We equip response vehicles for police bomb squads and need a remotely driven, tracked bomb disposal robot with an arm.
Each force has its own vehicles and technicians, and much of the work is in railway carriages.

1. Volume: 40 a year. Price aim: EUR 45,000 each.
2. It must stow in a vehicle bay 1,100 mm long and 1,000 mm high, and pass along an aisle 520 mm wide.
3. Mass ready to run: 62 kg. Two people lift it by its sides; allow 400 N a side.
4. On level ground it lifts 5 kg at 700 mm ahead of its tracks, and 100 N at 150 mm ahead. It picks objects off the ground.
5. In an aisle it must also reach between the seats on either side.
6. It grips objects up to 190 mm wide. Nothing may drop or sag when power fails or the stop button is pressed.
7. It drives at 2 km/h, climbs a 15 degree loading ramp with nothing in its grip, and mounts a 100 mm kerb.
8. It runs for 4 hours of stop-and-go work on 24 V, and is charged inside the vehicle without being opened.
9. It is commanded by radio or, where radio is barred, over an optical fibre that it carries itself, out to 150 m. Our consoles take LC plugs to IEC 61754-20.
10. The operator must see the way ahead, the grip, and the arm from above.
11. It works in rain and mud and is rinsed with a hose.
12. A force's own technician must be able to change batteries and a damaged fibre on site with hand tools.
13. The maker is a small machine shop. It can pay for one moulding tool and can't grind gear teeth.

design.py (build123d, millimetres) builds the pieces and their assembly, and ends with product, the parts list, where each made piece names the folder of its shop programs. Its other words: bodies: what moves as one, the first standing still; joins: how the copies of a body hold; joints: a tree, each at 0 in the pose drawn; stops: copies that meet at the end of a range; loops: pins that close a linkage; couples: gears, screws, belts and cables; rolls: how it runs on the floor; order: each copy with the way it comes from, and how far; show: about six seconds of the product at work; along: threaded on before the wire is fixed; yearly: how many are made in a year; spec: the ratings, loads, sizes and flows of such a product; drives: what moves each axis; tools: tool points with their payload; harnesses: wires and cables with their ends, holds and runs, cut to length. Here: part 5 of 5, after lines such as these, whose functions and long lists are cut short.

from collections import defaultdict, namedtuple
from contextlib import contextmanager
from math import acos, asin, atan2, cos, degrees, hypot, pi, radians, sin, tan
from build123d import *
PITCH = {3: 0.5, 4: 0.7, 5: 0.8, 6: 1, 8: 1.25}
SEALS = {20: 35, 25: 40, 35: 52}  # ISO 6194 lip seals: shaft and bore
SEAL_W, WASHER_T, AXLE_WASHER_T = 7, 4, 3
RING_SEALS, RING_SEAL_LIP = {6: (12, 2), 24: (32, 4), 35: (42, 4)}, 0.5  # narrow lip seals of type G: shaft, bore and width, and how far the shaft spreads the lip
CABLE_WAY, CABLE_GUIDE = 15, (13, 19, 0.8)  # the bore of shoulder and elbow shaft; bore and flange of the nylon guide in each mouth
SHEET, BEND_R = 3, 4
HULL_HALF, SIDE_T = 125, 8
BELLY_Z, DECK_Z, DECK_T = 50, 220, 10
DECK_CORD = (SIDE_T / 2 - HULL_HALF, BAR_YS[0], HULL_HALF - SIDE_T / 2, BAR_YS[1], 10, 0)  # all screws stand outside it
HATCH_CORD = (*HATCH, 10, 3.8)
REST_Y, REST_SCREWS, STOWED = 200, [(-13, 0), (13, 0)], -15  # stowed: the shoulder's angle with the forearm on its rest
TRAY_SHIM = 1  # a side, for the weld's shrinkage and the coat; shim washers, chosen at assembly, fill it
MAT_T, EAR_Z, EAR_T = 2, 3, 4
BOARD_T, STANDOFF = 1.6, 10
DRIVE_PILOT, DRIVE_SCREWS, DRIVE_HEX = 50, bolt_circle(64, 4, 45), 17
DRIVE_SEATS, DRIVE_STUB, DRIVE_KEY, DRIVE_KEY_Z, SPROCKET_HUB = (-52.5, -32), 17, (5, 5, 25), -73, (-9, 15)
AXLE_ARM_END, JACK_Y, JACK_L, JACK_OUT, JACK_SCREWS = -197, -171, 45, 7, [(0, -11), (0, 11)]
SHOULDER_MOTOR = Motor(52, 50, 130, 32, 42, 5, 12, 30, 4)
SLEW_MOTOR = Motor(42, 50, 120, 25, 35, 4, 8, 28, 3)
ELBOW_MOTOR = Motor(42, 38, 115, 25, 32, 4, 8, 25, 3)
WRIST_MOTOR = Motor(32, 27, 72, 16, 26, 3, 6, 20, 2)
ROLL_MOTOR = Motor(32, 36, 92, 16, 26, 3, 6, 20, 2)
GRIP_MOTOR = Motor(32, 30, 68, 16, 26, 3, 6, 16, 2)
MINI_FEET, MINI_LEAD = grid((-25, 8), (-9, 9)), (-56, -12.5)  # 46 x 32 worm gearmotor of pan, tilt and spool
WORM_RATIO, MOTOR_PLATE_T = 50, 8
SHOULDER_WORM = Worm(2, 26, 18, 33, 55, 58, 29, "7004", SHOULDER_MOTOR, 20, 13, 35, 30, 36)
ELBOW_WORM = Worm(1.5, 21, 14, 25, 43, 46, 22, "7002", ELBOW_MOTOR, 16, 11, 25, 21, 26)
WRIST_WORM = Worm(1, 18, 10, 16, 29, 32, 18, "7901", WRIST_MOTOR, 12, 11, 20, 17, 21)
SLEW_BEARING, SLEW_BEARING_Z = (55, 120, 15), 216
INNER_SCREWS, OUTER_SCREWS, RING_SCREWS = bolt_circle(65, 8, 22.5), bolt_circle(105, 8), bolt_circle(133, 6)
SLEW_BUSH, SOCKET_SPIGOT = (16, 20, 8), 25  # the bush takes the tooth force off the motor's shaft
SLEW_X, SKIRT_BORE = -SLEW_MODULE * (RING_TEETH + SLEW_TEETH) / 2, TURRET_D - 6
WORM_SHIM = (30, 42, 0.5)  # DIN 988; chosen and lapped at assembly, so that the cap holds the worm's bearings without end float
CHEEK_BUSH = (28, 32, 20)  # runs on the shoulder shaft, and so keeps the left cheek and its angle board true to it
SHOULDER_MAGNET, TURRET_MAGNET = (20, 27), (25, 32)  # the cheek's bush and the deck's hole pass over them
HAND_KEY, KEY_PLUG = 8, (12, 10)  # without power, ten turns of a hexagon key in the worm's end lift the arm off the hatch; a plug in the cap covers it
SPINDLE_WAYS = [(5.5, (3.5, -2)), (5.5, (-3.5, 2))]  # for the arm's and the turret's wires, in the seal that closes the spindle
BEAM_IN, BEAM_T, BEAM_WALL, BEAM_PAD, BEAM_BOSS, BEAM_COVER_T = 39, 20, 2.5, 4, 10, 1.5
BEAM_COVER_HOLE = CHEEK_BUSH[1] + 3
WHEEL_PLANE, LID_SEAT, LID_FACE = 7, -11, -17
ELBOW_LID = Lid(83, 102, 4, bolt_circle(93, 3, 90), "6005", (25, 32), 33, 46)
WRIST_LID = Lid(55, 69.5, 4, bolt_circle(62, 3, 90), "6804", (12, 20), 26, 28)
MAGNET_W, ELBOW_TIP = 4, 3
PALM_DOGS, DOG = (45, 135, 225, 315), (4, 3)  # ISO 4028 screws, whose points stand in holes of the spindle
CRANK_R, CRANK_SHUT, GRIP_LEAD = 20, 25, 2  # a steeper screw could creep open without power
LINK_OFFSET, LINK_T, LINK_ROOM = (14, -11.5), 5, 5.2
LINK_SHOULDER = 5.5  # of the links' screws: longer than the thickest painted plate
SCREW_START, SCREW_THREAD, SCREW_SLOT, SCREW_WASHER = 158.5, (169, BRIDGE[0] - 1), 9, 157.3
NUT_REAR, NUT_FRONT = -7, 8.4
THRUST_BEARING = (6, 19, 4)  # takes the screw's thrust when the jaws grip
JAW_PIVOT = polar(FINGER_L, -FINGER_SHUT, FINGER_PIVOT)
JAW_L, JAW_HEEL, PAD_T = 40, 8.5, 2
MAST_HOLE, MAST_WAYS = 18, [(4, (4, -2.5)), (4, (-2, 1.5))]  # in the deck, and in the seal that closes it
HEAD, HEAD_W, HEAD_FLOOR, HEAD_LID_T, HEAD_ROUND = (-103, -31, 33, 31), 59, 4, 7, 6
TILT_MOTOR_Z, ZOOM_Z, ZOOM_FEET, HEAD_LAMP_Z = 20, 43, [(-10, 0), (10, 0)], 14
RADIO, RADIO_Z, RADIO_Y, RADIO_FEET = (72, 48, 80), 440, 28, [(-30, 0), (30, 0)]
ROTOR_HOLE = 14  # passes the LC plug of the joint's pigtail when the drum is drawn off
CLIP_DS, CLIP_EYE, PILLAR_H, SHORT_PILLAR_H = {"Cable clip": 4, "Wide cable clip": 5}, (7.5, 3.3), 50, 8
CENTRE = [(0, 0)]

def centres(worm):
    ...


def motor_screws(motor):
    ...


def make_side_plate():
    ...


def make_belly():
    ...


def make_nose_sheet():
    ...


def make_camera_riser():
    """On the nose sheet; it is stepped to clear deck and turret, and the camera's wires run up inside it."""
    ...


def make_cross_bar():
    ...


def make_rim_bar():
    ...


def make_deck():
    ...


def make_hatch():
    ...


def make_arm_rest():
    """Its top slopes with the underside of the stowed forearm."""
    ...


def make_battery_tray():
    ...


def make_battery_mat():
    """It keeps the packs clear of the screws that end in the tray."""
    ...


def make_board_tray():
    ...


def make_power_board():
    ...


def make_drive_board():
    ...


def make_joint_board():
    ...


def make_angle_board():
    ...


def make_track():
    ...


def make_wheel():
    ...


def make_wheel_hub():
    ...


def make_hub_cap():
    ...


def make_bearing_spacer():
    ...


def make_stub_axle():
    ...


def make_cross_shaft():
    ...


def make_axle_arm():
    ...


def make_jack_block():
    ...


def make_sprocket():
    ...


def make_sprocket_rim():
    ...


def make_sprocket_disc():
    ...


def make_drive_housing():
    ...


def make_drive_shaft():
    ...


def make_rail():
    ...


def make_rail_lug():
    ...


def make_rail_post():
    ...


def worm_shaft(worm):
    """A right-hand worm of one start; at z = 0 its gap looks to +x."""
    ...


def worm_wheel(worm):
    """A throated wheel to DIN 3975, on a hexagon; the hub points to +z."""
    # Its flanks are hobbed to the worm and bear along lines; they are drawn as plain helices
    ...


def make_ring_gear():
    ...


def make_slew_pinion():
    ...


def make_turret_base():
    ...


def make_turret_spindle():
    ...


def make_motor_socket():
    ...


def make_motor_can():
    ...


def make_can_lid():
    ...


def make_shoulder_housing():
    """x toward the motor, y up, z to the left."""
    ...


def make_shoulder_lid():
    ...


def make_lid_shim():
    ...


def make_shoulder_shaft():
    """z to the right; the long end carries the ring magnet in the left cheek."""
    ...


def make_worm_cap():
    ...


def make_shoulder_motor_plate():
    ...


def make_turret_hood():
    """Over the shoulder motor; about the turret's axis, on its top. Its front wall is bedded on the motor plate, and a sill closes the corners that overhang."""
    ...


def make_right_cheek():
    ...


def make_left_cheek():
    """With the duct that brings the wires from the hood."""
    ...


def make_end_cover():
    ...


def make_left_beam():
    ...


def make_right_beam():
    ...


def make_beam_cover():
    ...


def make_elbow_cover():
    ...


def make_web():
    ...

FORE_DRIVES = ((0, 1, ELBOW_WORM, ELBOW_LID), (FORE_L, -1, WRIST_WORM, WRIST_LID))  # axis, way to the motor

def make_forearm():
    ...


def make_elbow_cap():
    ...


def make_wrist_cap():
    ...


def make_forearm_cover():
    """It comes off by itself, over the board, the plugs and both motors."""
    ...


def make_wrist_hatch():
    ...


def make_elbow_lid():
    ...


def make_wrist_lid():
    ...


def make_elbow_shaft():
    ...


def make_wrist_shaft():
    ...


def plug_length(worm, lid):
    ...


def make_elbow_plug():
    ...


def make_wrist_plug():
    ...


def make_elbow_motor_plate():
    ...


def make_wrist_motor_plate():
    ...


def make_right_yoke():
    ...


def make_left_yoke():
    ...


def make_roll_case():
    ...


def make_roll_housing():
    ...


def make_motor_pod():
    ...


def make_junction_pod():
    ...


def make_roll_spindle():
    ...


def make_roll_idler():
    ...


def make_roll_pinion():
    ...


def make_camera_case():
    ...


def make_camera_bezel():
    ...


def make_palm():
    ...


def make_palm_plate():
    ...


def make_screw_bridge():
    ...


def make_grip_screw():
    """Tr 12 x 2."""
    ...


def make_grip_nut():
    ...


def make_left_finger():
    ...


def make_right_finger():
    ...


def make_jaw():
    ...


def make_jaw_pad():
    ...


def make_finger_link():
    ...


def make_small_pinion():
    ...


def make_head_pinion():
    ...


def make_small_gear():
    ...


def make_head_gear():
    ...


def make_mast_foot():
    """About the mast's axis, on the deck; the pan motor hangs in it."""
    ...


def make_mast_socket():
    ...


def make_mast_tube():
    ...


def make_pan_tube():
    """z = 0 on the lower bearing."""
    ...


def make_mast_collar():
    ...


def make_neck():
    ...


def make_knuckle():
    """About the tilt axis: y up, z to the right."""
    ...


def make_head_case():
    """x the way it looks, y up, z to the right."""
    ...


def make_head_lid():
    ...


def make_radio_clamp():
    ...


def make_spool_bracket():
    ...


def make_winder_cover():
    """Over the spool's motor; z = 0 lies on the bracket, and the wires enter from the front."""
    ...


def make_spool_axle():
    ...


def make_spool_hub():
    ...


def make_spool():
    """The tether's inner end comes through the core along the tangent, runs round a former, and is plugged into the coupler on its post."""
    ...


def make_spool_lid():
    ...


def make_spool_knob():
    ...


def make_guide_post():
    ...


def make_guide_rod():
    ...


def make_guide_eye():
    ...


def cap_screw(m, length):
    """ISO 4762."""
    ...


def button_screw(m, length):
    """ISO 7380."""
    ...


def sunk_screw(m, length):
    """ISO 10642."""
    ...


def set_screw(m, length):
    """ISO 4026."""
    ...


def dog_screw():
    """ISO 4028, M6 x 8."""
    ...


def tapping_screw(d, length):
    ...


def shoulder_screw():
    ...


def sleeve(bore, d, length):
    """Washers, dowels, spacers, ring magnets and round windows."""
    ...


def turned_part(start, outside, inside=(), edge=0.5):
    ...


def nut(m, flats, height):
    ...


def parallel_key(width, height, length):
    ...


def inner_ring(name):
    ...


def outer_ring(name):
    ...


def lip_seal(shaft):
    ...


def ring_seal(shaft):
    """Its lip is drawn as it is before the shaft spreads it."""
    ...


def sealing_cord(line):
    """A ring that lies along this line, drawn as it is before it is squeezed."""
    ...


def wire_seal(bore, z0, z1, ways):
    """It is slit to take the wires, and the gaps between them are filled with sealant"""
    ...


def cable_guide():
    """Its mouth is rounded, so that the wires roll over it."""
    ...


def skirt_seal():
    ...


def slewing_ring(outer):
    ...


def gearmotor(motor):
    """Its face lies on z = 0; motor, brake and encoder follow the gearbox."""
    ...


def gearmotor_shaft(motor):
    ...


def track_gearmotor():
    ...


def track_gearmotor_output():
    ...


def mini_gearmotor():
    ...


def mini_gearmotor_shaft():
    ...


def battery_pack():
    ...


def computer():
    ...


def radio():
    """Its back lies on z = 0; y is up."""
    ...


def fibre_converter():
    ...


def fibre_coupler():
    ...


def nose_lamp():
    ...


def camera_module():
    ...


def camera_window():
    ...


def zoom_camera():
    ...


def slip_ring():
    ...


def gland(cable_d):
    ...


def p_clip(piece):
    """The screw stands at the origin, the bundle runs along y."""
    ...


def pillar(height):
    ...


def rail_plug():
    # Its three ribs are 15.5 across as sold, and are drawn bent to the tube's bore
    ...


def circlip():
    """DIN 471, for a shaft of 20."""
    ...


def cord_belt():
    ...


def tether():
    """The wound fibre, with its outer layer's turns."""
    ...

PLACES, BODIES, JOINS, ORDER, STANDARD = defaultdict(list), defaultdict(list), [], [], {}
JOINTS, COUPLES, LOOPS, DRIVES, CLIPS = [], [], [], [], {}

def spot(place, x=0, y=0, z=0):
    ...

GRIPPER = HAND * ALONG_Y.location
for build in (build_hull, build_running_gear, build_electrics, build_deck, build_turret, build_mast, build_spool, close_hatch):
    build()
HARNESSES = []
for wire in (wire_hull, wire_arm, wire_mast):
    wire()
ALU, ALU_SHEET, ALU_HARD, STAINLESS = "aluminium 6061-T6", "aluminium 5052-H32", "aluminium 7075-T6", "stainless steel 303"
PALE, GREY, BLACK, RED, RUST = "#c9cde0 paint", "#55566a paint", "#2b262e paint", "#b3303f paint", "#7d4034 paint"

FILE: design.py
MADE = [
    (ALU, GREY, ["Side plate", "Cross bar", "Rim bar"]),
    (ALU_SHEET, GREY, ["Belly", "Nose sheet"]),
    (ALU, PALE, ["Deck"]),
    (ALU_SHEET, PALE, ["Hatch"]),
    (ALU_SHEET, "aluminium", ["Battery tray", "Board tray"]),
    (ALU_SHEET, BLACK, ["Beam cover", "Forearm cover", "Camera bezel"]),
    (ALU_SHEET, "#77686c paint", ["Elbow cover"]),
    (ALU, "aluminium", ["Turret spindle", "Shoulder motor plate", "Elbow motor plate", "Wrist motor plate",
                        "Elbow lid", "Wrist lid", "Pan tube", "Spool hub", "Spool knob", "Guide post", "Guide eye"]),
    (ALU_HARD, "aluminium", ["Cross shaft", "Rail post", "Roll spindle", "Finger link"]),
    ("structural steel S355", "zinc steel", ["Rail", "Rail lug"]),  # the robot is carried by them
    (ALU, "#8f788c paint", ["Mast tube"]),
    (ALU, "#4a4350 paint", ["Head case", "Head lid", "Camera case"]),
    (ALU, RUST, ["Wheel hub", "Hub cap"]),
    ("steel C45", RUST, ["Sprocket"]),  # the teeth run in grit, and the weight at the tail holds down the stretched arm
    (ALU, BLACK, ["Axle arm", "Jack block", "Drive housing", "Turret base", "Motor socket", "Shoulder housing", "Shoulder lid", "End cover", "Left beam",
                  "Right beam", "Web", "Forearm", "Elbow cap", "Wrist cap", "Elbow plug", "Wrist plug", "Mast foot", "Mast socket", "Mast collar", "Neck", "Knuckle", "Radio clamp"]),
    (ALU_HARD, BLACK, ["Left yoke", "Right yoke", "Spool bracket"]),
    (ALU, RED, ["Motor can", "Can lid", "Worm cap", "Roll case", "Roll housing", "Palm", "Screw bridge"]),
    (ALU_HARD, RED, ["Palm plate", "Left finger", "Right finger", "Jaw"]),
    (STAINLESS, "stainless steel", ["Stub axle", "Bearing spacer", "Small pinion"]),
    ("stainless spring steel 301", "stainless steel", ["Guide rod"]),
    ("stainless steel 304", "stainless steel", ["Lid shim"]),
    ("alloy steel 42CrMo4", "steel", ["Roll pinion", "Head pinion", "Ring gear", "Grip screw"]),
    ("case-hardening steel 16MnCr5", "steel", ["Slew pinion"]),
    ("alloy steel 42CrMo4", "nickel", ["Drive shaft", "Shoulder shaft", "Elbow shaft", "Wrist shaft", "Spool axle"]),
    ("phosphor bronze", "bronze", ["Roll idler", "Grip nut"]),
    ("brass C360", "brass", ["Small gear", "Head gear"]),
    ("PA6", "#8a4a3a plastic", ["Wheel"]),
    ("acetal (POM)", "#8a4a3a plastic", ["Sprocket rim"]),
    ("acetal (POM)", "black plastic", ["Arm rest"]),
    ("PA12", "#2b262e plastic", ["Left cheek", "Right cheek", "Junction pod", "Camera riser", "Spool", "Spool lid", "Winder cover"]),
    ("PA12", "#8a4a3a plastic", ["Sprocket disc"]),
    ("PA12", "#b3303f plastic", ["Turret hood", "Wrist hatch", "Motor pod"]),
    ("rubber NR", "#b0714c plastic", ["Track"]),
    ("rubber EPDM", "black rubber", ["Battery mat", "Jaw pad"]),
    ("FR4", "green", ["Power board", "Drive board", "Joint board", "Angle board"]),
]
PIECES = {name: {"folder": name.lower().replace(" ", "_"), "material": material, "finish": finish} for material, finish, names in MADE for name in names}


def thread(d, start, end, pitch=None, male=False):
    return {"male": male, "d": d, "pitch": pitch or PITCH[d], "from": list(start), "to": list(end)}


def tapped(m, points, mouth, end):
    return [thread(m, (*p, mouth), (*p, end)) for p in points]


def buy(piece, name, grams, material="steel", finish="steel", threads=()):
    PIECES[piece] = {"bought": name, "grams": grams, "material": material, "finish": finish, **({"threads": threads} if threads else {})}


def buy_gearmotor(piece, name, grams, output_grams, threads):
    buy(piece, name, grams - output_grams, finish="dark grey paint", threads=threads)
    buy(piece + " output", name, output_grams)


PIECES["Forearm"]["threads"] = []
for (x, way, worm, lid), plug in zip(FORE_DRIVES, ("Elbow plug", "Wrist plug")):
    length = plug_length(worm, lid)
    PIECES[plug]["threads"] = [thread(lid.plug, (0, 0, length), (0, 0, 1.5), 1, True)]
    PIECES["Forearm"]["threads"].append(thread(lid.plug, *[(x - way * d, -centres(worm), WHEEL_PLANE) for d in (lid.mouth, lid.mouth - length)], 1))
PIECES["Grip screw"]["threads"] = [thread(12, *[(0, 0, z) for z in SCREW_THREAD], GRIP_LEAD, True)]
PIECES["Grip nut"]["threads"] = [thread(12, (NUT_REAR, 0, 0), (NUT_FRONT, 0, 0), GRIP_LEAD)]

for piece, motor, rating, grams in (
        ("Shoulder gearmotor", SHOULDER_MOTOR, "100 W, 30:1, 100 rpm, 7.6 N m, spring brake of 0.15 N m", 1500),
        ("Slewing gearmotor", SLEW_MOTOR, "40 W, 126:1, 24 rpm, 7.5 N m (gears 15 N m), slip clutch of 11 N m, spring brake", 850),
        ("Elbow gearmotor", ELBOW_MOTOR, "50 W, 24:1, 125 rpm, 3.3 N m, spring brake", 750),
        ("Wrist gearmotor", WRIST_MOTOR, "24 W, 24:1, 167 rpm, 1.1 N m", 270),
        ("Roll gearmotor", ROLL_MOTOR, "12 W, 159:1, 25 rpm, 2.7 N m, spring brake, multi-turn absolute encoder", 335),
        ("Grip gearmotor", GRIP_MOTOR, "25 W, 132:1, 40 rpm, 4.5 N m", 260)):
    buy_gearmotor(piece, f"planetary gear motor {motor.d} mm, 24 V {rating}", grams, round(motor.shaft ** 2 * (motor.out + 10) / 160), tapped(motor.m, motor_screws(motor), 0, -2 * motor.m))
buy_gearmotor("Track gearmotor", "bevel-planetary gear motor 24 V 250 W, 40:1, 75 rpm, 25 N m, spring brake, encoder", 2900, 100, tapped(6, DRIVE_SCREWS, 0, -14))
buy_gearmotor("Head gearmotor", "small worm gear motor with slip clutch and absolute PWM encoder on its output, 24 V 5 W, 10 rpm, 1.5 N m", 160, 8, tapped(3, MINI_FEET, 0, -6.5))
buy_gearmotor("Spool gearmotor", "small worm gear motor with slip clutch, 24 V 14 W, 270 rpm, 0.18 N m", 160, 8, tapped(3, MINI_FEET, 0, -6.5))
buy("Slewing ring outer", "slewing bearing RU85 with crossed rollers", 631, "bearing steel")
buy("Slewing ring inner", "slewing bearing RU85 with crossed rollers", 369, "bearing steel", threads=tapped(5, INNER_SCREWS, SLEW_BEARING[2], 0))
for shaft, bore in SEALS.items():
    buy(f"Lip seal {shaft}", f"rotary shaft seal {shaft} x {bore} x {SEAL_W}, type AS, nbr", shaft // 3, "rubber NBR", "black rubber")
for shaft, (bore, width) in RING_SEALS.items():
    buy(f"Ring seal {shaft}", f"sealing ring G {shaft} x {bore} x {width}, nbr", round(shaft / 9, 1), "rubber NBR", "black rubber")
buy("Deck seal", "O-ring cord 3 mm, epdm, spliced to a ring of 1390", 11, "rubber EPDM", "black rubber")
buy("Hatch seal", "O-ring cord 3 mm, epdm, spliced to a ring of 730", 6, "rubber EPDM", "black rubber")
buy("Skirt seal", f"axial lip seal {SKIRT_BORE} x 7, nbr", 14, "rubber NBR", "black rubber")
for name, worm, worm_grams, wheel_grams in (("Shoulder", SHOULDER_WORM, 295, 730), ("Elbow", ELBOW_WORM, 145, 330), ("Wrist", WRIST_WORM, 70, 125)):
    gear_set = f"worm gear set, module {worm.module}, {WORM_RATIO}:1, centres {centres(worm):g}, ends and bore finished by its maker"
    buy(f"{name} worm", f"case-hardened and ground worm of a {gear_set}", worm_grams, "case-hardening steel 16MnCr5")
    buy(f"{name} wheel", f"throated CuSn12Ni2 wheel, hexagon bore {worm.wheel_hexagon} H7, of a {gear_set}", wheel_grams, "phosphor bronze", "bronze")
buy("Track cord belt", "endless flat belt 20 x 2 x 1730 with aramid cords, fabric-faced", 85, "rubber CR", "#b0714c plastic")
buy("Key 5x5x25", "parallel key DIN 6885 A {} x {} x {}".format(*DRIVE_KEY), 4)
buy("Large washer", "thick washer DIN 6340 M8", 11, "stainless steel", "stainless steel")
buy("Axle washer", "thick washer DIN 7349 M6", 4.6, "stainless steel", "stainless steel")
buy("Shoulder screw", f"hardened low shoulder screw 6 x {LINK_SHOULDER}, M5", 4, "alloy steel 42CrMo4", "blackened steel", [thread(5, (0, 0, -LINK_SHOULDER), (0, 0, -LINK_SHOULDER - LINK_T), male=True)])
buy("Jack screw", f"socket cap screw M6 x {JACK_L}, threaded to the head", 11, "stainless steel", "stainless steel", [thread(6, (0, 0, 0), (0, 0, -JACK_L), male=True)])
buy("Key plug", "hexagon socket pipe plug M12 x 1.5, DIN 906", 7, "steel", RED, [thread(KEY_PLUG[0], (0, 0, 0), (0, 0, -KEY_PLUG[1]), 1.5, True)])
buy("Dog screw", "dog point set screw M6 x 8, ISO 4028", 1, "stainless steel", "stainless steel", [thread(6, (0, 0, 0), (0, 0, DOG[1] - 8), male=True)])
buy("Thumb screw", "thumb screw M5 x 10", 6, "stainless steel", "#b3303f plastic", [thread(5, (0, 0, 0), (0, 0, -10), male=True)])
buy("Screw bush", "sintered bush 6 x 8 x 6", 1, "sintered bronze", "bronze")
buy("Thrust bearing", "needle thrust bearing AXK 0619 with its two washers, 6 x 19 x 4", 5, "bearing steel")
buy("Tray shim", "shim ring 4 x 8 x 1, steel, DIN 988", 0.3)
buy("Worm shim", "shim ring {} x {} x {}, steel, DIN 988".format(*WORM_SHIM), 2.7)
buy("Cheek bush", "wrapped plain bearing bush {} x {} x {}, steel-backed, ISO 3547".format(*CHEEK_BUSH), 28)
buy("Thrust washer", "shim ring 8 x 14 x 1, steel, DIN 988", 1)
buy("Pinion bush", "sintered bush {} x {} x {}".format(*SLEW_BUSH), 6, "sintered bronze", "bronze")
buy("Motor spacer", "aluminium spacer 3.2 x 7 x 16", 1, "aluminium", "aluminium")
buy("Cover plug", "nylon blanking plug for a 16 mm hole", 1, "PA6", "#c9cde0 plastic")
buy("Beam plug", f"nylon blanking plug for a {BEAM_COVER_HOLE} mm hole", 3, "PA6", "black plastic")
buy("Port plug", "sealing screw plug M12 x 1.5 with a knurled head", 4, "PA6", "black plastic", [thread(12, (0, 0, 0), (0, 0, -SIDE_T), 1.5, True)])
buy("Rail plug", "tube plug for 18 x 2 tube", 2, "HDPE", "#c9cde0 plastic")
for bore, od in (ELBOW_LID.magnet, SHOULDER_MAGNET, WRIST_LID.magnet):
    buy(f"Ring magnet {bore}", f"ring magnet {bore} x {od} x {MAGNET_W}, magnetised across", od // 3, "neodymium", "nickel")
buy("Battery pack", "lithium-ion battery pack 24 V 20 Ah, 40 A, with protection board, thermistor, fuse and lifting strap", 3200, "ABS", "#2f4a6b plastic")
buy("Computer", "embedded computer 12 V 10 W with CAN, Ethernet, three video inputs and inertial sensor", 220, "aluminium", "aluminium")
buy("Radio", "sealed data radio 12 V 6 W with aerial", 380, "aluminium", "#b9b6c2 paint", tapped(4, RADIO_FEET, 0, 8))
buy("Fibre converter", "fibre media converter 12 V 2 W with splice tray", 90, "aluminium", "aluminium")
buy("Tether", "fibre optic cord 1.6 mm, armoured with a steel tube, with aramid yarn and rubber jacket, 200 m, with LC plugs", 1000, "rubber", "#232234 rubber")
buy("Optical joint", "fibre optic rotary joint 7 mm, one channel", 6, "stainless steel")
buy("Optical joint rotor", "fibre optic rotary joint 7 mm, one channel", 3, "stainless steel")
buy("Fibre coupler", "fibre optic adapter, LC to LC, simplex", 2, "ABS", "blue plastic")
buy("Rotor grommet", f"soft slit rubber grommet for a {ROTOR_HOLE} mm hole and a 7 mm cable", 0.8, "rubber EPDM", "black rubber")
buy("Slip ring", "pancake slip ring 22 mm, 2 ways, 2 A", 8, "ABS", "black plastic")
buy("Slip ring rotor", "pancake slip ring 22 mm, 2 ways, 2 A", 2, "brass", "brass")
buy("Camera module", "wide-angle camera module with LED lamp, 12 V 3 W", 25, "ABS", "black plastic")
buy("Camera window", "toughened glass 43.8 x 23.8 x 3", 8, "glass", "clear")
buy("Zoom camera", "zoom camera block 10x, 12 V 3 W", 90, "aluminium", BLACK, tapped(3, ZOOM_FEET, HEAD_W, HEAD_W - 6))
buy("Head window", "toughened glass 25.8 x 2", 3, "glass", "clear")
buy("Head lamp", "sealed LED lamp 12 mm, 12 V 1 W", 5, "aluminium", "aluminium")
buy("Nose lamp", "sealed LED driving lamp 12 V 5 W", 60, "aluminium", RED)
buy("Breather", "membrane breather vent M8", 5, "PA6", "black plastic", [thread(8, (0, 0, 0), (0, 0, -8), male=True)])
buy("Stop button", "sealed emergency stop button 22 mm, 30 mm head, 1 NC, 24 V 3 A", 45, "PA6", "red plastic", [thread(22, (0, 0, 0), (0, 0, -14), 1, True)])
buy("Key switch", "sealed key switch 22 mm, 1 NO, 24 V 5 A", 50, "zinc", "chrome", [thread(22, (0, 0, 0), (0, 0, -14), 1, True)])
buy("Charging socket", "sealed two-pole panel socket 22 mm with cap, 30 V 10 A", 30, "PA6", "black plastic", [thread(22, (0, 0, 0), (0, 0, -14), 1, True)])
buy("Panel nut", "panel nut M22 x 1", 5, "brass", "nickel", [thread(22, (0, 0, 0), (0, 0, 3), 1)])
for piece, d in CLIP_DS.items():
    buy(piece, f"P-shaped cable clip for a {d} mm bundle", 0.4, "PA6", "black plastic")
for piece, height, grams in (("Pillar", PILLAR_H, 11), ("Short pillar", SHORT_PILLAR_H, 2)):
    buy(piece, f"hexagon pillar M3 x {height} with a short stud", grams, "steel", "zinc steel", [thread(3, (0, 0, 0), (0, 0, -3.5), male=True), *tapped(3, CENTRE, height, height - 5)])
buy("Cable bush", "flanged cable bush for an 8 mm hole, 11 long", 0.3, "PA6", "black plastic")
buy("Grommet", "rubber grommet for a 7 mm hole", 0.1, "rubber EPDM", "black rubber")
buy("Sealing grommet", "rubber membrane grommet for a 7 mm hole and a 3 to 4 mm cable", 0.2, "rubber EPDM", "black rubber")
buy("Spindle seal", "slit sealing insert 20 x 8 for two cables", 3, "rubber EPDM", "black rubber")
buy("Mast seal", f"slit sealing insert {MAST_HOLE} x 12 for two cables", 3, "rubber EPDM", "black rubber")
buy("Cable guide", f"flanged cable bush with a rounded mouth, for a {CABLE_WAY} mm hole", 0.5, "PA6", "black plastic")
buy("Wrist grommet", "rubber sleeve grommet for a 16 mm hole and a 6 mm cable, 12 long", 3, "rubber EPDM", "black rubber")
buy("Circlip", "external circlip for a 20 mm shaft", 1.3, "spring steel", "blackened steel")
for d, length in ((4, 14), (5, 30), (6, 16), (6, 26), (6, 30), (6, 45)):
    buy(f"Dowel {d}x{length}", f"hardened dowel pin {d} m6 x {length}, steel, ISO 8734", round(d * d * length / 162, 1), "bearing steel")
PIECES.update(STANDARD)
PIECES.update({"Tapping screw": {"bought": "TAPPING 2.9x9.5", "finish": "stainless steel"}, "Insert": {"bought": "INSERT M3x4"},
               "Clinch nut": {"bought": "CLINCH M4"}, "Battery standoff": {"bought": f"STANDOFF M4x{SHEET + MAT_T + EAR_Z}"}})
PIECES.update({piece: {"bought": "GLAND M12", "finish": "black plastic"} for piece in ("Cable gland", "Fibre gland", "Lead gland", "Hand gland")})
PIECES.update({"Standoff": {"bought": f"STANDOFF M3x{STANDOFF}"}, "Gland nut": {"bought": "ISO4035 M12x1.5"}, "Axle nut": {"bought": "ISO4035 M10x1"}})


def copies(piece, shape):
    return [place * shape for place in PLACES[piece]]


if __name__ == "__main__":
    assembly = Compound(children=[
        *copies("Belly", make_belly()),  # Belly
        *copies("Side plate", make_side_plate()),  # Side plate
        *copies("Nose sheet", make_nose_sheet()),  # Nose sheet
        *copies("Cross bar", make_cross_bar()),  # Cross bar
        *copies("Rim bar", make_rim_bar()),  # Rim bar
        *copies("Camera case", make_camera_case()),  # Camera case
        *copies("Camera bezel", make_camera_bezel()),  # Camera bezel
        *copies("Camera riser", make_camera_riser()),  # Camera riser
        *copies("Stub axle", make_stub_axle()),  # Stub axle
        *copies("Drive shaft", make_drive_shaft()),  # Drive shaft
        *copies("Drive housing", make_drive_housing()),  # Drive housing
        *copies("Sprocket", make_sprocket()),  # Sprocket
        *copies("Sprocket rim", make_sprocket_rim()),  # Sprocket rim
        *copies("Sprocket disc", make_sprocket_disc()),  # Sprocket disc
        *copies("Cross shaft", make_cross_shaft()),  # Cross shaft
        *copies("Axle arm", make_axle_arm()),  # Axle arm
        *copies("Jack block", make_jack_block()),  # Jack block
        *copies("Wheel hub", make_wheel_hub()),  # Wheel hub
        *copies("Bearing spacer", make_bearing_spacer()),  # Bearing spacer
        *copies("Wheel", make_wheel()),  # Wheel
        *copies("Hub cap", make_hub_cap()),  # Hub cap
        *copies("Track", make_track()),  # Track
        *copies("Rail", make_rail()),  # Rail
        *copies("Rail lug", make_rail_lug()),  # Rail lug
        *copies("Rail post", make_rail_post()),  # Rail post
        *copies("Board tray", make_board_tray()),  # Board tray
        *copies("Power board", make_power_board()),  # Power board
        *copies("Drive board", make_drive_board()),  # Drive board
        *copies("Joint board", make_joint_board()),  # Joint board
        *copies("Battery tray", make_battery_tray()),  # Battery tray
        *copies("Battery mat", make_battery_mat()),  # Battery mat
        *copies("Deck", make_deck()),  # Deck
        *copies("Ring gear", make_ring_gear()),  # Ring gear
        *copies("Turret base", make_turret_base()),  # Turret base
        *copies("Turret spindle", make_turret_spindle()),  # Turret spindle
        *copies("Shoulder housing", make_shoulder_housing()),  # Shoulder housing
        *copies("Shoulder shaft", make_shoulder_shaft()),  # Shoulder shaft
        *copies("Worm cap", make_worm_cap()),  # Worm cap
        *copies("Lid shim", make_lid_shim()),  # Lid shim
        *copies("Shoulder lid", make_shoulder_lid()),  # Shoulder lid
        *copies("Angle board", make_angle_board()),  # Angle board
        *copies("Shoulder motor plate", make_shoulder_motor_plate()),  # Shoulder motor plate
        *copies("Turret hood", make_turret_hood()),  # Turret hood
        *copies("Right beam", make_right_beam()),  # Right beam
        *copies("Web", make_web()),  # Web
        *copies("Forearm", make_forearm()),  # Forearm
        *copies("Elbow shaft", make_elbow_shaft()),  # Elbow shaft
        *copies("Elbow plug", make_elbow_plug()),  # Elbow plug
        *copies("Elbow lid", make_elbow_lid()),  # Elbow lid
        *copies("Elbow motor plate", make_elbow_motor_plate()),  # Elbow motor plate
        *copies("Wrist shaft", make_wrist_shaft()),  # Wrist shaft
        *copies("Wrist plug", make_wrist_plug()),  # Wrist plug
        *copies("Wrist lid", make_wrist_lid()),  # Wrist lid
        *copies("Wrist motor plate", make_wrist_motor_plate()),  # Wrist motor plate
        *copies("Elbow cap", make_elbow_cap()),  # Elbow cap
        *copies("Wrist cap", make_wrist_cap()),  # Wrist cap
        *copies("Forearm cover", make_forearm_cover()),  # Forearm cover
        *copies("Wrist hatch", make_wrist_hatch()),  # Wrist hatch
        *copies("Right yoke", make_right_yoke()),  # Right yoke
        *copies("Roll case", make_roll_case()),  # Roll case
        *copies("Motor pod", make_motor_pod()),  # Motor pod
        *copies("Junction pod", make_junction_pod()),  # Junction pod
        *copies("Roll pinion", make_roll_pinion()),  # Roll pinion
        *copies("Roll idler", make_roll_idler()),  # Roll idler
        *copies("Roll housing", make_roll_housing()),  # Roll housing
        *copies("Roll spindle", make_roll_spindle()),  # Roll spindle
        *copies("Palm", make_palm()),  # Palm
        *copies("Grip screw", make_grip_screw()),  # Grip screw
        *copies("Grip nut", make_grip_nut()),  # Grip nut
        *copies("Screw bridge", make_screw_bridge()),  # Screw bridge
        *copies("Palm plate", make_palm_plate()),  # Palm plate

        *copies("Finger link", make_finger_link()),  # Finger link
        *copies("Right finger", make_right_finger()),  # Right finger
        *copies("Jaw", make_jaw()),  # Jaw
        *copies("Jaw pad", make_jaw_pad()),  # Jaw pad
        *copies("Left finger", make_left_finger()),  # Left finger
        *copies("Left yoke", make_left_yoke()),  # Left yoke
        *copies("Left beam", make_left_beam()),  # Left beam
        *copies("Beam cover", make_beam_cover()),  # Beam cover
        *copies("Elbow cover", make_elbow_cover()),  # Elbow cover
        *copies("Right cheek", make_right_cheek()),  # Right cheek
        *copies("Left cheek", make_left_cheek()),  # Left cheek
        *copies("End cover", make_end_cover()),  # End cover
        *copies("Motor socket", make_motor_socket()),  # Motor socket
        *copies("Slew pinion", make_slew_pinion()),  # Slew pinion
        *copies("Motor can", make_motor_can()),  # Motor can
        *copies("Can lid", make_can_lid()),  # Can lid
        *copies("Mast foot", make_mast_foot()),  # Mast foot
        *copies("Head pinion", make_head_pinion()),  # Head pinion
        *copies("Pan tube", make_pan_tube()),  # Pan tube
        *copies("Head gear", make_head_gear()),  # Head gear
        *copies("Mast socket", make_mast_socket()),  # Mast socket
        *copies("Mast tube", make_mast_tube()),  # Mast tube
        *copies("Radio clamp", make_radio_clamp()),  # Radio clamp
        *copies("Mast collar", make_mast_collar()),  # Mast collar
        *copies("Neck", make_neck()),  # Neck
        *copies("Knuckle", make_knuckle()),  # Knuckle
        *copies("Head case", make_head_case()),  # Head case
        *copies("Head lid", make_head_lid()),  # Head lid
        *copies("Spool bracket", make_spool_bracket()),  # Spool bracket
        *copies("Winder cover", make_winder_cover()),  # Winder cover
        *copies("Small pinion", make_small_pinion()),  # Small pinion
        *copies("Spool hub", make_spool_hub()),  # Spool hub
        *copies("Small gear", make_small_gear()),  # Small gear
        *copies("Spool axle", make_spool_axle()),  # Spool axle
        *copies("Spool", make_spool()),  # Spool
        *copies("Spool lid", make_spool_lid()),  # Spool lid
        *copies("Spool knob", make_spool_knob()),  # Spool knob
        *copies("Guide post", make_guide_post()),  # Guide post
        *copies("Guide rod", make_guide_rod()),  # Guide rod
        *copies("Guide eye", make_guide_eye()),  # Guide eye
        *copies("Hatch", make_hatch()),  # Hatch
        *copies("Arm rest", make_arm_rest()),  # Arm rest
        *copies("Axle nut", nut(10, 16, 5)),  # Axle nut
        *copies("Axle washer", sleeve(6.4, 17, AXLE_WASHER_T)),  # Axle washer
        *copies("Battery pack", battery_pack()),  # Battery pack
        *copies("Battery standoff", sleeve(4, 7.1, SHEET + MAT_T + EAR_Z)),  # Battery standoff
        *copies("Beam plug", turned_part(-BEAM_COVER_T, [(BEAM_COVER_HOLE - 0.1, 0), (BEAM_COVER_HOLE + 4, 1.5)])),  # Beam plug
        *copies("Bearing 32007 inner", inner_ring("32007")),  # Bearing 32007 inner
        *copies("Bearing 32007 outer", outer_ring("32007")),  # Bearing 32007 outer
        *copies("Bearing 6002 inner", inner_ring("6002")),  # Bearing 6002 inner
        *copies("Bearing 6002 outer", outer_ring("6002")),  # Bearing 6002 outer
        *copies("Bearing 6004 inner", inner_ring("6004")),  # Bearing 6004 inner
        *copies("Bearing 6004 outer", outer_ring("6004")),  # Bearing 6004 outer
        *copies("Bearing 6005 inner", inner_ring("6005")),  # Bearing 6005 inner
        *copies("Bearing 6005 outer", outer_ring("6005")),  # Bearing 6005 outer
        *copies("Bearing 6201 inner", inner_ring("6201")),  # Bearing 6201 inner
        *copies("Bearing 6201 outer", outer_ring("6201")),  # Bearing 6201 outer
        *copies("Bearing 6804 inner", inner_ring("6804")),  # Bearing 6804 inner
        *copies("Bearing 6804 outer", outer_ring("6804")),  # Bearing 6804 outer
        *copies("Bearing 6805 inner", inner_ring("6805")),  # Bearing 6805 inner
        *copies("Bearing 6805 outer", outer_ring("6805")),  # Bearing 6805 outer
        *copies("Bearing 6808 inner", inner_ring("6808")),  # Bearing 6808 inner
        *copies("Bearing 6808 outer", outer_ring("6808")),  # Bearing 6808 outer
        *copies("Bearing 6901 inner", inner_ring("6901")),  # Bearing 6901 inner
        *copies("Bearing 6901 outer", outer_ring("6901")),  # Bearing 6901 outer
        *copies("Bearing 7002 inner", inner_ring("7002")),  # Bearing 7002 inner
        *copies("Bearing 7002 outer", outer_ring("7002")),  # Bearing 7002 outer
        *copies("Bearing 7004 inner", inner_ring("7004")),  # Bearing 7004 inner
        *copies("Bearing 7004 outer", outer_ring("7004")),  # Bearing 7004 outer
        *copies("Bearing 7901 inner", inner_ring("7901")),  # Bearing 7901 inner
        *copies("Bearing 7901 outer", outer_ring("7901")),  # Bearing 7901 outer
        *copies("Breather", turned_part(-8, [(8, 0), (18, 14)], edge=2)),  # Breather
        *copies("Button screw M3x10", button_screw(3, 10)),  # Button screw M3x10
        *copies("Button screw M3x6", button_screw(3, 6)),  # Button screw M3x6
        *copies("Button screw M3x8", button_screw(3, 8)),  # Button screw M3x8
        *copies("Button screw M4x10", button_screw(4, 10)),  # Button screw M4x10
        *copies("Button screw M4x12", button_screw(4, 12)),  # Button screw M4x12
        *copies("Button screw M4x16", button_screw(4, 16)),  # Button screw M4x16
        *copies("Button screw M4x8", button_screw(4, 8)),  # Button screw M4x8
        *copies("Button screw M5x12", button_screw(5, 12)),  # Button screw M5x12
        *copies("Button screw M5x20", button_screw(5, 20)),  # Button screw M5x20
        *copies("Button screw M6x12", button_screw(6, 12)),  # Button screw M6x12
        *copies("Cable bush", turned_part(-11, [(7.9, 0), (11, 1)], [(6.4, 1)], 0)),  # Cable bush
        *copies("Cable clip", p_clip("Cable clip")),  # Cable clip
        *copies("Cable gland", gland(4.2)),  # Cable gland
        *copies("Cable guide", cable_guide()),  # Cable guide
        *copies("Camera module", camera_module()),  # Camera module
        *copies("Camera window", camera_window()),  # Camera window
        *copies("Cap screw M3x8", cap_screw(3, 8)),  # Cap screw M3x8
        *copies("Cap screw M4x10", cap_screw(4, 10)),  # Cap screw M4x10
        *copies("Cap screw M4x12", cap_screw(4, 12)),  # Cap screw M4x12
        *copies("Cap screw M4x16", cap_screw(4, 16)),  # Cap screw M4x16
        *copies("Cap screw M4x20", cap_screw(4, 20)),  # Cap screw M4x20
        *copies("Cap screw M5x12", cap_screw(5, 12)),  # Cap screw M5x12
        *copies("Cap screw M5x16", cap_screw(5, 16)),  # Cap screw M5x16
        *copies("Cap screw M5x20", cap_screw(5, 20)),  # Cap screw M5x20
        *copies("Cap screw M6x16", cap_screw(6, 16)),  # Cap screw M6x16
        *copies("Cap screw M6x20", cap_screw(6, 20)),  # Cap screw M6x20
        *copies("Cap screw M6x25", cap_screw(6, 25)),  # Cap screw M6x25
        *copies("Cap screw M8x100", cap_screw(8, 100)),  # Cap screw M8x100
        *copies("Cap screw M8x20", cap_screw(8, 20)),  # Cap screw M8x20
        *copies("Cap screw M8x25", cap_screw(8, 25)),  # Cap screw M8x25
        *copies("Charging socket", turned_part(-26, [(19, -14), (22, 0), (28, 4), (25, 14)], edge=1)),  # Charging socket
        *copies("Cheek bush", sleeve(CHEEK_BUSH[0] + 0.05, CHEEK_BUSH[1] - 0.05, CHEEK_BUSH[2])),  # Cheek bush
        *copies("Circlip", circlip()),  # Circlip
        *copies("Clinch nut", turned_part(-0.9, [(5.4, 0), (7.9, 2)], [(4, 2)], 0)),  # Clinch nut
        *copies("Computer", computer()),  # Computer
        *copies("Cover plug", turned_part(-BEAM_COVER_T, [(15.9, 0), (20, 2)], edge=1)),  # Cover plug
        *copies("Deck seal", sealing_cord(DECK_CORD)),  # Deck seal
        *copies("Dog screw", dog_screw()),  # Dog screw
        *copies("Dowel 4x14", turned_part(0, [(4, 14)], edge=0.4)),  # Dowel 4x14
        *copies("Dowel 5x30", turned_part(0, [(5, 30)], edge=0.4)),  # Dowel 5x30
        *copies("Dowel 6x16", turned_part(0, [(6, 16)], edge=0.4)),  # Dowel 6x16
        *copies("Dowel 6x26", turned_part(0, [(6, 26)], edge=0.4)),  # Dowel 6x26
        *copies("Dowel 6x30", turned_part(0, [(6, 30)], edge=0.4)),  # Dowel 6x30
        *copies("Dowel 6x45", turned_part(0, [(6, 45)], edge=0.4)),  # Dowel 6x45
        *copies("Elbow gearmotor", gearmotor(ELBOW_MOTOR)),  # Elbow gearmotor
        *copies("Elbow gearmotor output", gearmotor_shaft(ELBOW_MOTOR)),  # Elbow gearmotor output
        *copies("Elbow wheel", worm_wheel(ELBOW_WORM)),  # Elbow wheel
        *copies("Elbow worm", worm_shaft(ELBOW_WORM)),  # Elbow worm
        *copies("Fibre converter", fibre_converter()),  # Fibre converter
        *copies("Fibre coupler", fibre_coupler()),  # Fibre coupler
        *copies("Fibre gland", gland(3)),  # Fibre gland
        *copies("Gland nut", nut(12, 18, 6)),  # Gland nut
        *copies("Grip gearmotor", gearmotor(GRIP_MOTOR)),  # Grip gearmotor
        *copies("Grip gearmotor output", gearmotor_shaft(GRIP_MOTOR)),  # Grip gearmotor output
        *copies("Grommet", turned_part(-1.7, [(6.9, 0), (10, 1.5)], [(5.8, 1.5)], 0)),  # Grommet
        *copies("Hand gland", gland(4.8)),  # Hand gland
        *copies("Hatch seal", sealing_cord(HATCH_CORD)),  # Hatch seal
        *copies("Head gearmotor", mini_gearmotor()),  # Head gearmotor
        *copies("Head gearmotor output", mini_gearmotor_shaft()),  # Head gearmotor output
        *copies("Head lamp", turned_part(-5, [(11.9, 0), (15, 3)])),  # Head lamp
        *copies("Head window", sleeve(0, 25.8, 2)),  # Head window
        *copies("Insert", turned_part(-4, [(4, 0)], [(3, 0)], 0)),  # Insert
        *copies("Jack screw", cap_screw(6, JACK_L)),  # Jack screw
        *copies("Key 5x5x25", parallel_key(5, 5, 25)),  # Key 5x5x25
        *copies("Key plug", set_screw(*KEY_PLUG)),  # Key plug
        *copies("Key switch", turned_part(-26, [(19, -14), (22, 0), (28, 4), (16, 8)], edge=1)),  # Key switch
        *copies("Large washer", sleeve(8.4, 23, WASHER_T)),  # Large washer
        *copies("Lead gland", gland(2.6)),  # Lead gland
        *copies("Lip seal 20", lip_seal(20)),  # Lip seal 20
        *copies("Lip seal 25", lip_seal(25)),  # Lip seal 25
        *copies("Lip seal 35", lip_seal(35)),  # Lip seal 35
        *copies("Mast seal", wire_seal(MAST_HOLE, -DECK_T, 2, MAST_WAYS)),  # Mast seal
        *copies("Motor spacer", sleeve(3.2, 7, TILT_MOTOR_Z - HEAD_FLOOR)),  # Motor spacer
        *copies("Nose lamp", nose_lamp()),  # Nose lamp
        *copies("Optical joint", turned_part(-22, [(6.95, 0)], [(0, -10), (4.05, 0)], 0)),  # Optical joint
        *copies("Optical joint rotor", turned_part(-10, [(4, 0.2), (6.9, 7)], edge=0)),  # Optical joint rotor
        *copies("Panel nut", nut(22, 25, 3)),  # Panel nut
        *copies("Pillar", pillar(PILLAR_H)),  # Pillar
        *copies("Pinion bush", sleeve(*SLEW_BUSH)),  # Pinion bush
        *copies("Port plug", turned_part(-SIDE_T, [(12, 0), (24, 10)], edge=1)),  # Port plug
        *copies("Radio", radio()),  # Radio
        *copies("Rail plug", rail_plug()),  # Rail plug
        *copies("Ring magnet 12", sleeve(*WRIST_LID.magnet, MAGNET_W)),  # Ring magnet 12
        *copies("Ring magnet 20", sleeve(*SHOULDER_MAGNET, MAGNET_W)),  # Ring magnet 20
        *copies("Ring magnet 25", sleeve(*ELBOW_LID.magnet, MAGNET_W)),  # Ring magnet 25
        *copies("Ring seal 24", ring_seal(24)),  # Ring seal 24
        *copies("Ring seal 35", ring_seal(35)),  # Ring seal 35
        *copies("Ring seal 6", ring_seal(6)),  # Ring seal 6
        *copies("Roll gearmotor", gearmotor(ROLL_MOTOR)),  # Roll gearmotor
        *copies("Roll gearmotor output", gearmotor_shaft(ROLL_MOTOR)),  # Roll gearmotor output
        *copies("Rotor grommet", turned_part(-3, [(ROTOR_HOLE + 0.3, 0), (ROTOR_HOLE + 4, 2)], [(6.7, 2)], 0)),  # Rotor grommet
        *copies("Screw bush", sleeve(6, 8, 6)),  # Screw bush
        *copies("Sealing grommet", turned_part(-3, [(6.9, 0), (10, 1.5)], [(3.8, 1.5)], 0)),  # Sealing grommet
        *copies("Set screw M3x4", set_screw(3, 4)),  # Set screw M3x4
        *copies("Set screw M3x6", set_screw(3, 6)),  # Set screw M3x6
        *copies("Set screw M4x5", set_screw(4, 5)),  # Set screw M4x5
        *copies("Set screw M4x6", set_screw(4, 6)),  # Set screw M4x6
        *copies("Set screw M5x6", set_screw(5, 6)),  # Set screw M5x6
        *copies("Set screw M5x8", set_screw(5, 8)),  # Set screw M5x8
        *copies("Short pillar", pillar(SHORT_PILLAR_H)),  # Short pillar
        *copies("Shoulder gearmotor", gearmotor(SHOULDER_MOTOR)),  # Shoulder gearmotor
        *copies("Shoulder gearmotor output", gearmotor_shaft(SHOULDER_MOTOR)),  # Shoulder gearmotor output
        *copies("Shoulder screw", shoulder_screw()),  # Shoulder screw
        *copies("Shoulder wheel", worm_wheel(SHOULDER_WORM)),  # Shoulder wheel
        *copies("Shoulder worm", worm_shaft(SHOULDER_WORM)),  # Shoulder worm
        *copies("Skirt seal", skirt_seal()),  # Skirt seal
        *copies("Slewing gearmotor", gearmotor(SLEW_MOTOR)),  # Slewing gearmotor
        *copies("Slewing gearmotor output", gearmotor_shaft(SLEW_MOTOR)),  # Slewing gearmotor output
        *copies("Slewing ring inner", slewing_ring(False)),  # Slewing ring inner
        *copies("Slewing ring outer", slewing_ring(True)),  # Slewing ring outer
        *copies("Slip ring", slip_ring()),  # Slip ring
        *copies("Slip ring rotor", turned_part(0, [(8, 12), (5, 18)], edge=0)),  # Slip ring rotor
        *copies("Spindle seal", wire_seal(20, -22, -14, SPINDLE_WAYS)),  # Spindle seal
        *copies("Spool gearmotor", mini_gearmotor()),  # Spool gearmotor
        *copies("Spool gearmotor output", mini_gearmotor_shaft()),  # Spool gearmotor output
        *copies("Standoff", sleeve(3, 4.2, STANDOFF)),  # Standoff
        *copies("Stop button", turned_part(-26, [(19, -14), (22, 0), (28, 5), (18, 12), (30, 22)], edge=2)),  # Stop button
        *copies("Sunk screw M3x12", sunk_screw(3, 12)),  # Sunk screw M3x12
        *copies("Sunk screw M3x16", sunk_screw(3, 16)),  # Sunk screw M3x16
        *copies("Sunk screw M3x25", sunk_screw(3, 25)),  # Sunk screw M3x25
        *copies("Sunk screw M3x8", sunk_screw(3, 8)),  # Sunk screw M3x8
        *copies("Sunk screw M4x12", sunk_screw(4, 12)),  # Sunk screw M4x12
        *copies("Sunk screw M4x14", sunk_screw(4, 14)),  # Sunk screw M4x14
        *copies("Sunk screw M4x20", sunk_screw(4, 20)),  # Sunk screw M4x20
        *copies("Sunk screw M5x12", sunk_screw(5, 12)),  # Sunk screw M5x12
        *copies("Sunk screw M5x16", sunk_screw(5, 16)),  # Sunk screw M5x16
        *copies("Sunk screw M5x20", sunk_screw(5, 20)),  # Sunk screw M5x20
        *copies("Sunk screw M5x35", sunk_screw(5, 35)),  # Sunk screw M5x35
        *copies("Sunk screw M6x20", sunk_screw(6, 20)),  # Sunk screw M6x20
        *copies("Tapping screw", tapping_screw(2.9, 9.5)),  # Tapping screw
        *copies("Tether", tether()),  # Tether
        *copies("Thrust bearing", sleeve(*THRUST_BEARING)),  # Thrust bearing
        *copies("Thrust washer", sleeve(8, 14, 1)),  # Thrust washer
        *copies("Thumb screw", turned_part(-10, [(5, 0), (9, 4), (18, 12)])),  # Thumb screw
        *copies("Track cord belt", cord_belt()),  # Track cord belt
        *copies("Track gearmotor", track_gearmotor()),  # Track gearmotor
        *copies("Track gearmotor output", track_gearmotor_output()),  # Track gearmotor output
        *copies("Tray shim", sleeve(4.1, 8, TRAY_SHIM)),  # Tray shim
        *copies("Wide cable clip", p_clip("Wide cable clip")),  # Wide cable clip
        *copies("Worm shim", sleeve(WORM_SHIM[0], WORM_SHIM[1] - 0.2, WORM_SHIM[2])),  # Worm shim
        *copies("Wrist gearmotor", gearmotor(WRIST_MOTOR)),  # Wrist gearmotor
        *copies("Wrist gearmotor output", gearmotor_shaft(WRIST_MOTOR)),  # Wrist gearmotor output
        *copies("Wrist grommet", turned_part(-12, [(15.9, 0), (20, 1.5)], [(6.5, 1.5)], 0)),  # Wrist grommet
        *copies("Wrist wheel", worm_wheel(WRIST_WORM)),  # Wrist wheel
        *copies("Wrist worm", worm_shaft(WRIST_WORM)),  # Wrist worm
        *copies("Zoom camera", zoom_camera()),  # Zoom camera
    ])

product = {
    "name": "Tracked EOD robot with folding arm",
    "yearly": 40,
    "pieces": PIECES,
    "bodies": dict(BODIES),
    "joins": JOINS,
    "joints": JOINTS,  # the ranges are the controller's, which also keeps the arm off the hull, the mast and itself
    "stops": [{"joint": "shoulder", "at": STOWED, "between": ["Forearm-1", "Arm rest-1"]}],
    "couples": COUPLES,
    "loops": LOOPS,
    "drives": DRIVES,  # the peaks are what the boards' current limits and the slip clutches let through
    "rolls": {"along": [0, -1, 0], "wheels": [["right track", "Track-1"], ["left track", "Track-2"]]},
    # Load chart, which the controller keeps from the joints' angles, the shoulder's current and its inertial sensor, 3 degrees or more short of tipping:
    # 5 kg at the full 1.16 m from the turret's axis on slopes to 3 degrees, at 0.8 m to 8, at 0.5 m to 13; 100 N within 0.6 m to 4; the empty arm anywhere to 20.
    # With a load beyond 0.5 m it drives at 0.1 m/s at most, from which the brakes can't tip it.
    "tools": [{"on": "Palm-1", "at": spot(GRIPPER, JAW_PIVOT[0] + JAW_HEEL), "payload_kg": 5}],
    # Supply: two 24 V 20 Ah packs, each with its own 30 A breaker and contactor, which stays open while that pack is 0.5 V under the other. They are charged
    # in place, through diodes, from the tail's socket; the drive board reports their voltage. Breakers and fuses reset themselves.
    # Key switch, stop button and the computer's watchdog each drop the contactors of the precharged motor bus, and the relay of the release rail (2.6 A at most,
    # on a 5 A breaker, and fused again for each board), without which every spring brake closes and every bridge is off; the processors check one against the other.
    # 24 V 27 A to the drive board: both tracks (11 A, 15 A breaker, brake, encoder) and the shoulder (5 A, 7.5 A breaker, brake, angle board).
    # 24 V 5 A by the hull bus to joint board 1: turret (brake, angle board), spool, pan and tilt (absolute encoders), and the zoom camera's serial line.
    # 24 V 7.5 A by the arm harness to joint board 2: elbow (brake, angle board), wrist (angle board), roll (brake, absolute encoder) and, by the slip ring, grip.
    # Every bridge reports its current: from it the controller sets the grip force, finds the jaws' two ends, and keeps the sum under 30 A.
    # Two 12 V 3 A converters, behind the key only, carry 1.5 A each: one computer, radio and fibre converter; the other cameras, lamps and joint boards, each branch fused.
    "harnesses": HARNESSES,
    "order": ORDER,
    "show": [
        {"move": {"shoulder": 75, "elbow": 70, "roll": 400, "spool": 250}, "seconds": 1.5},
        {"move": {"shoulder": 150, "elbow": 105, "wrist": 15, "grip": 24, "tilt": -15}, "seconds": 1.5},
        {"move": {"grip": 8}, "seconds": 0.6},
        {"move": {"shoulder": 95, "elbow": 90, "wrist": 30, "hand roll": 90, "tilt": 20}, "seconds": 1.2},
        {"move": {"turret": 70, "pan": 50}, "seconds": 1.2},
    ],
    "spec": {"grams": 62000, "volts": 24, "run_hours": 4,
             "loads": [{"on": "Rail-1", "newtons": 400, "way": [0, 0, 1]}, {"on": "Palm-1", "newtons": 100, "way": [0, 0, -1]}]},
}
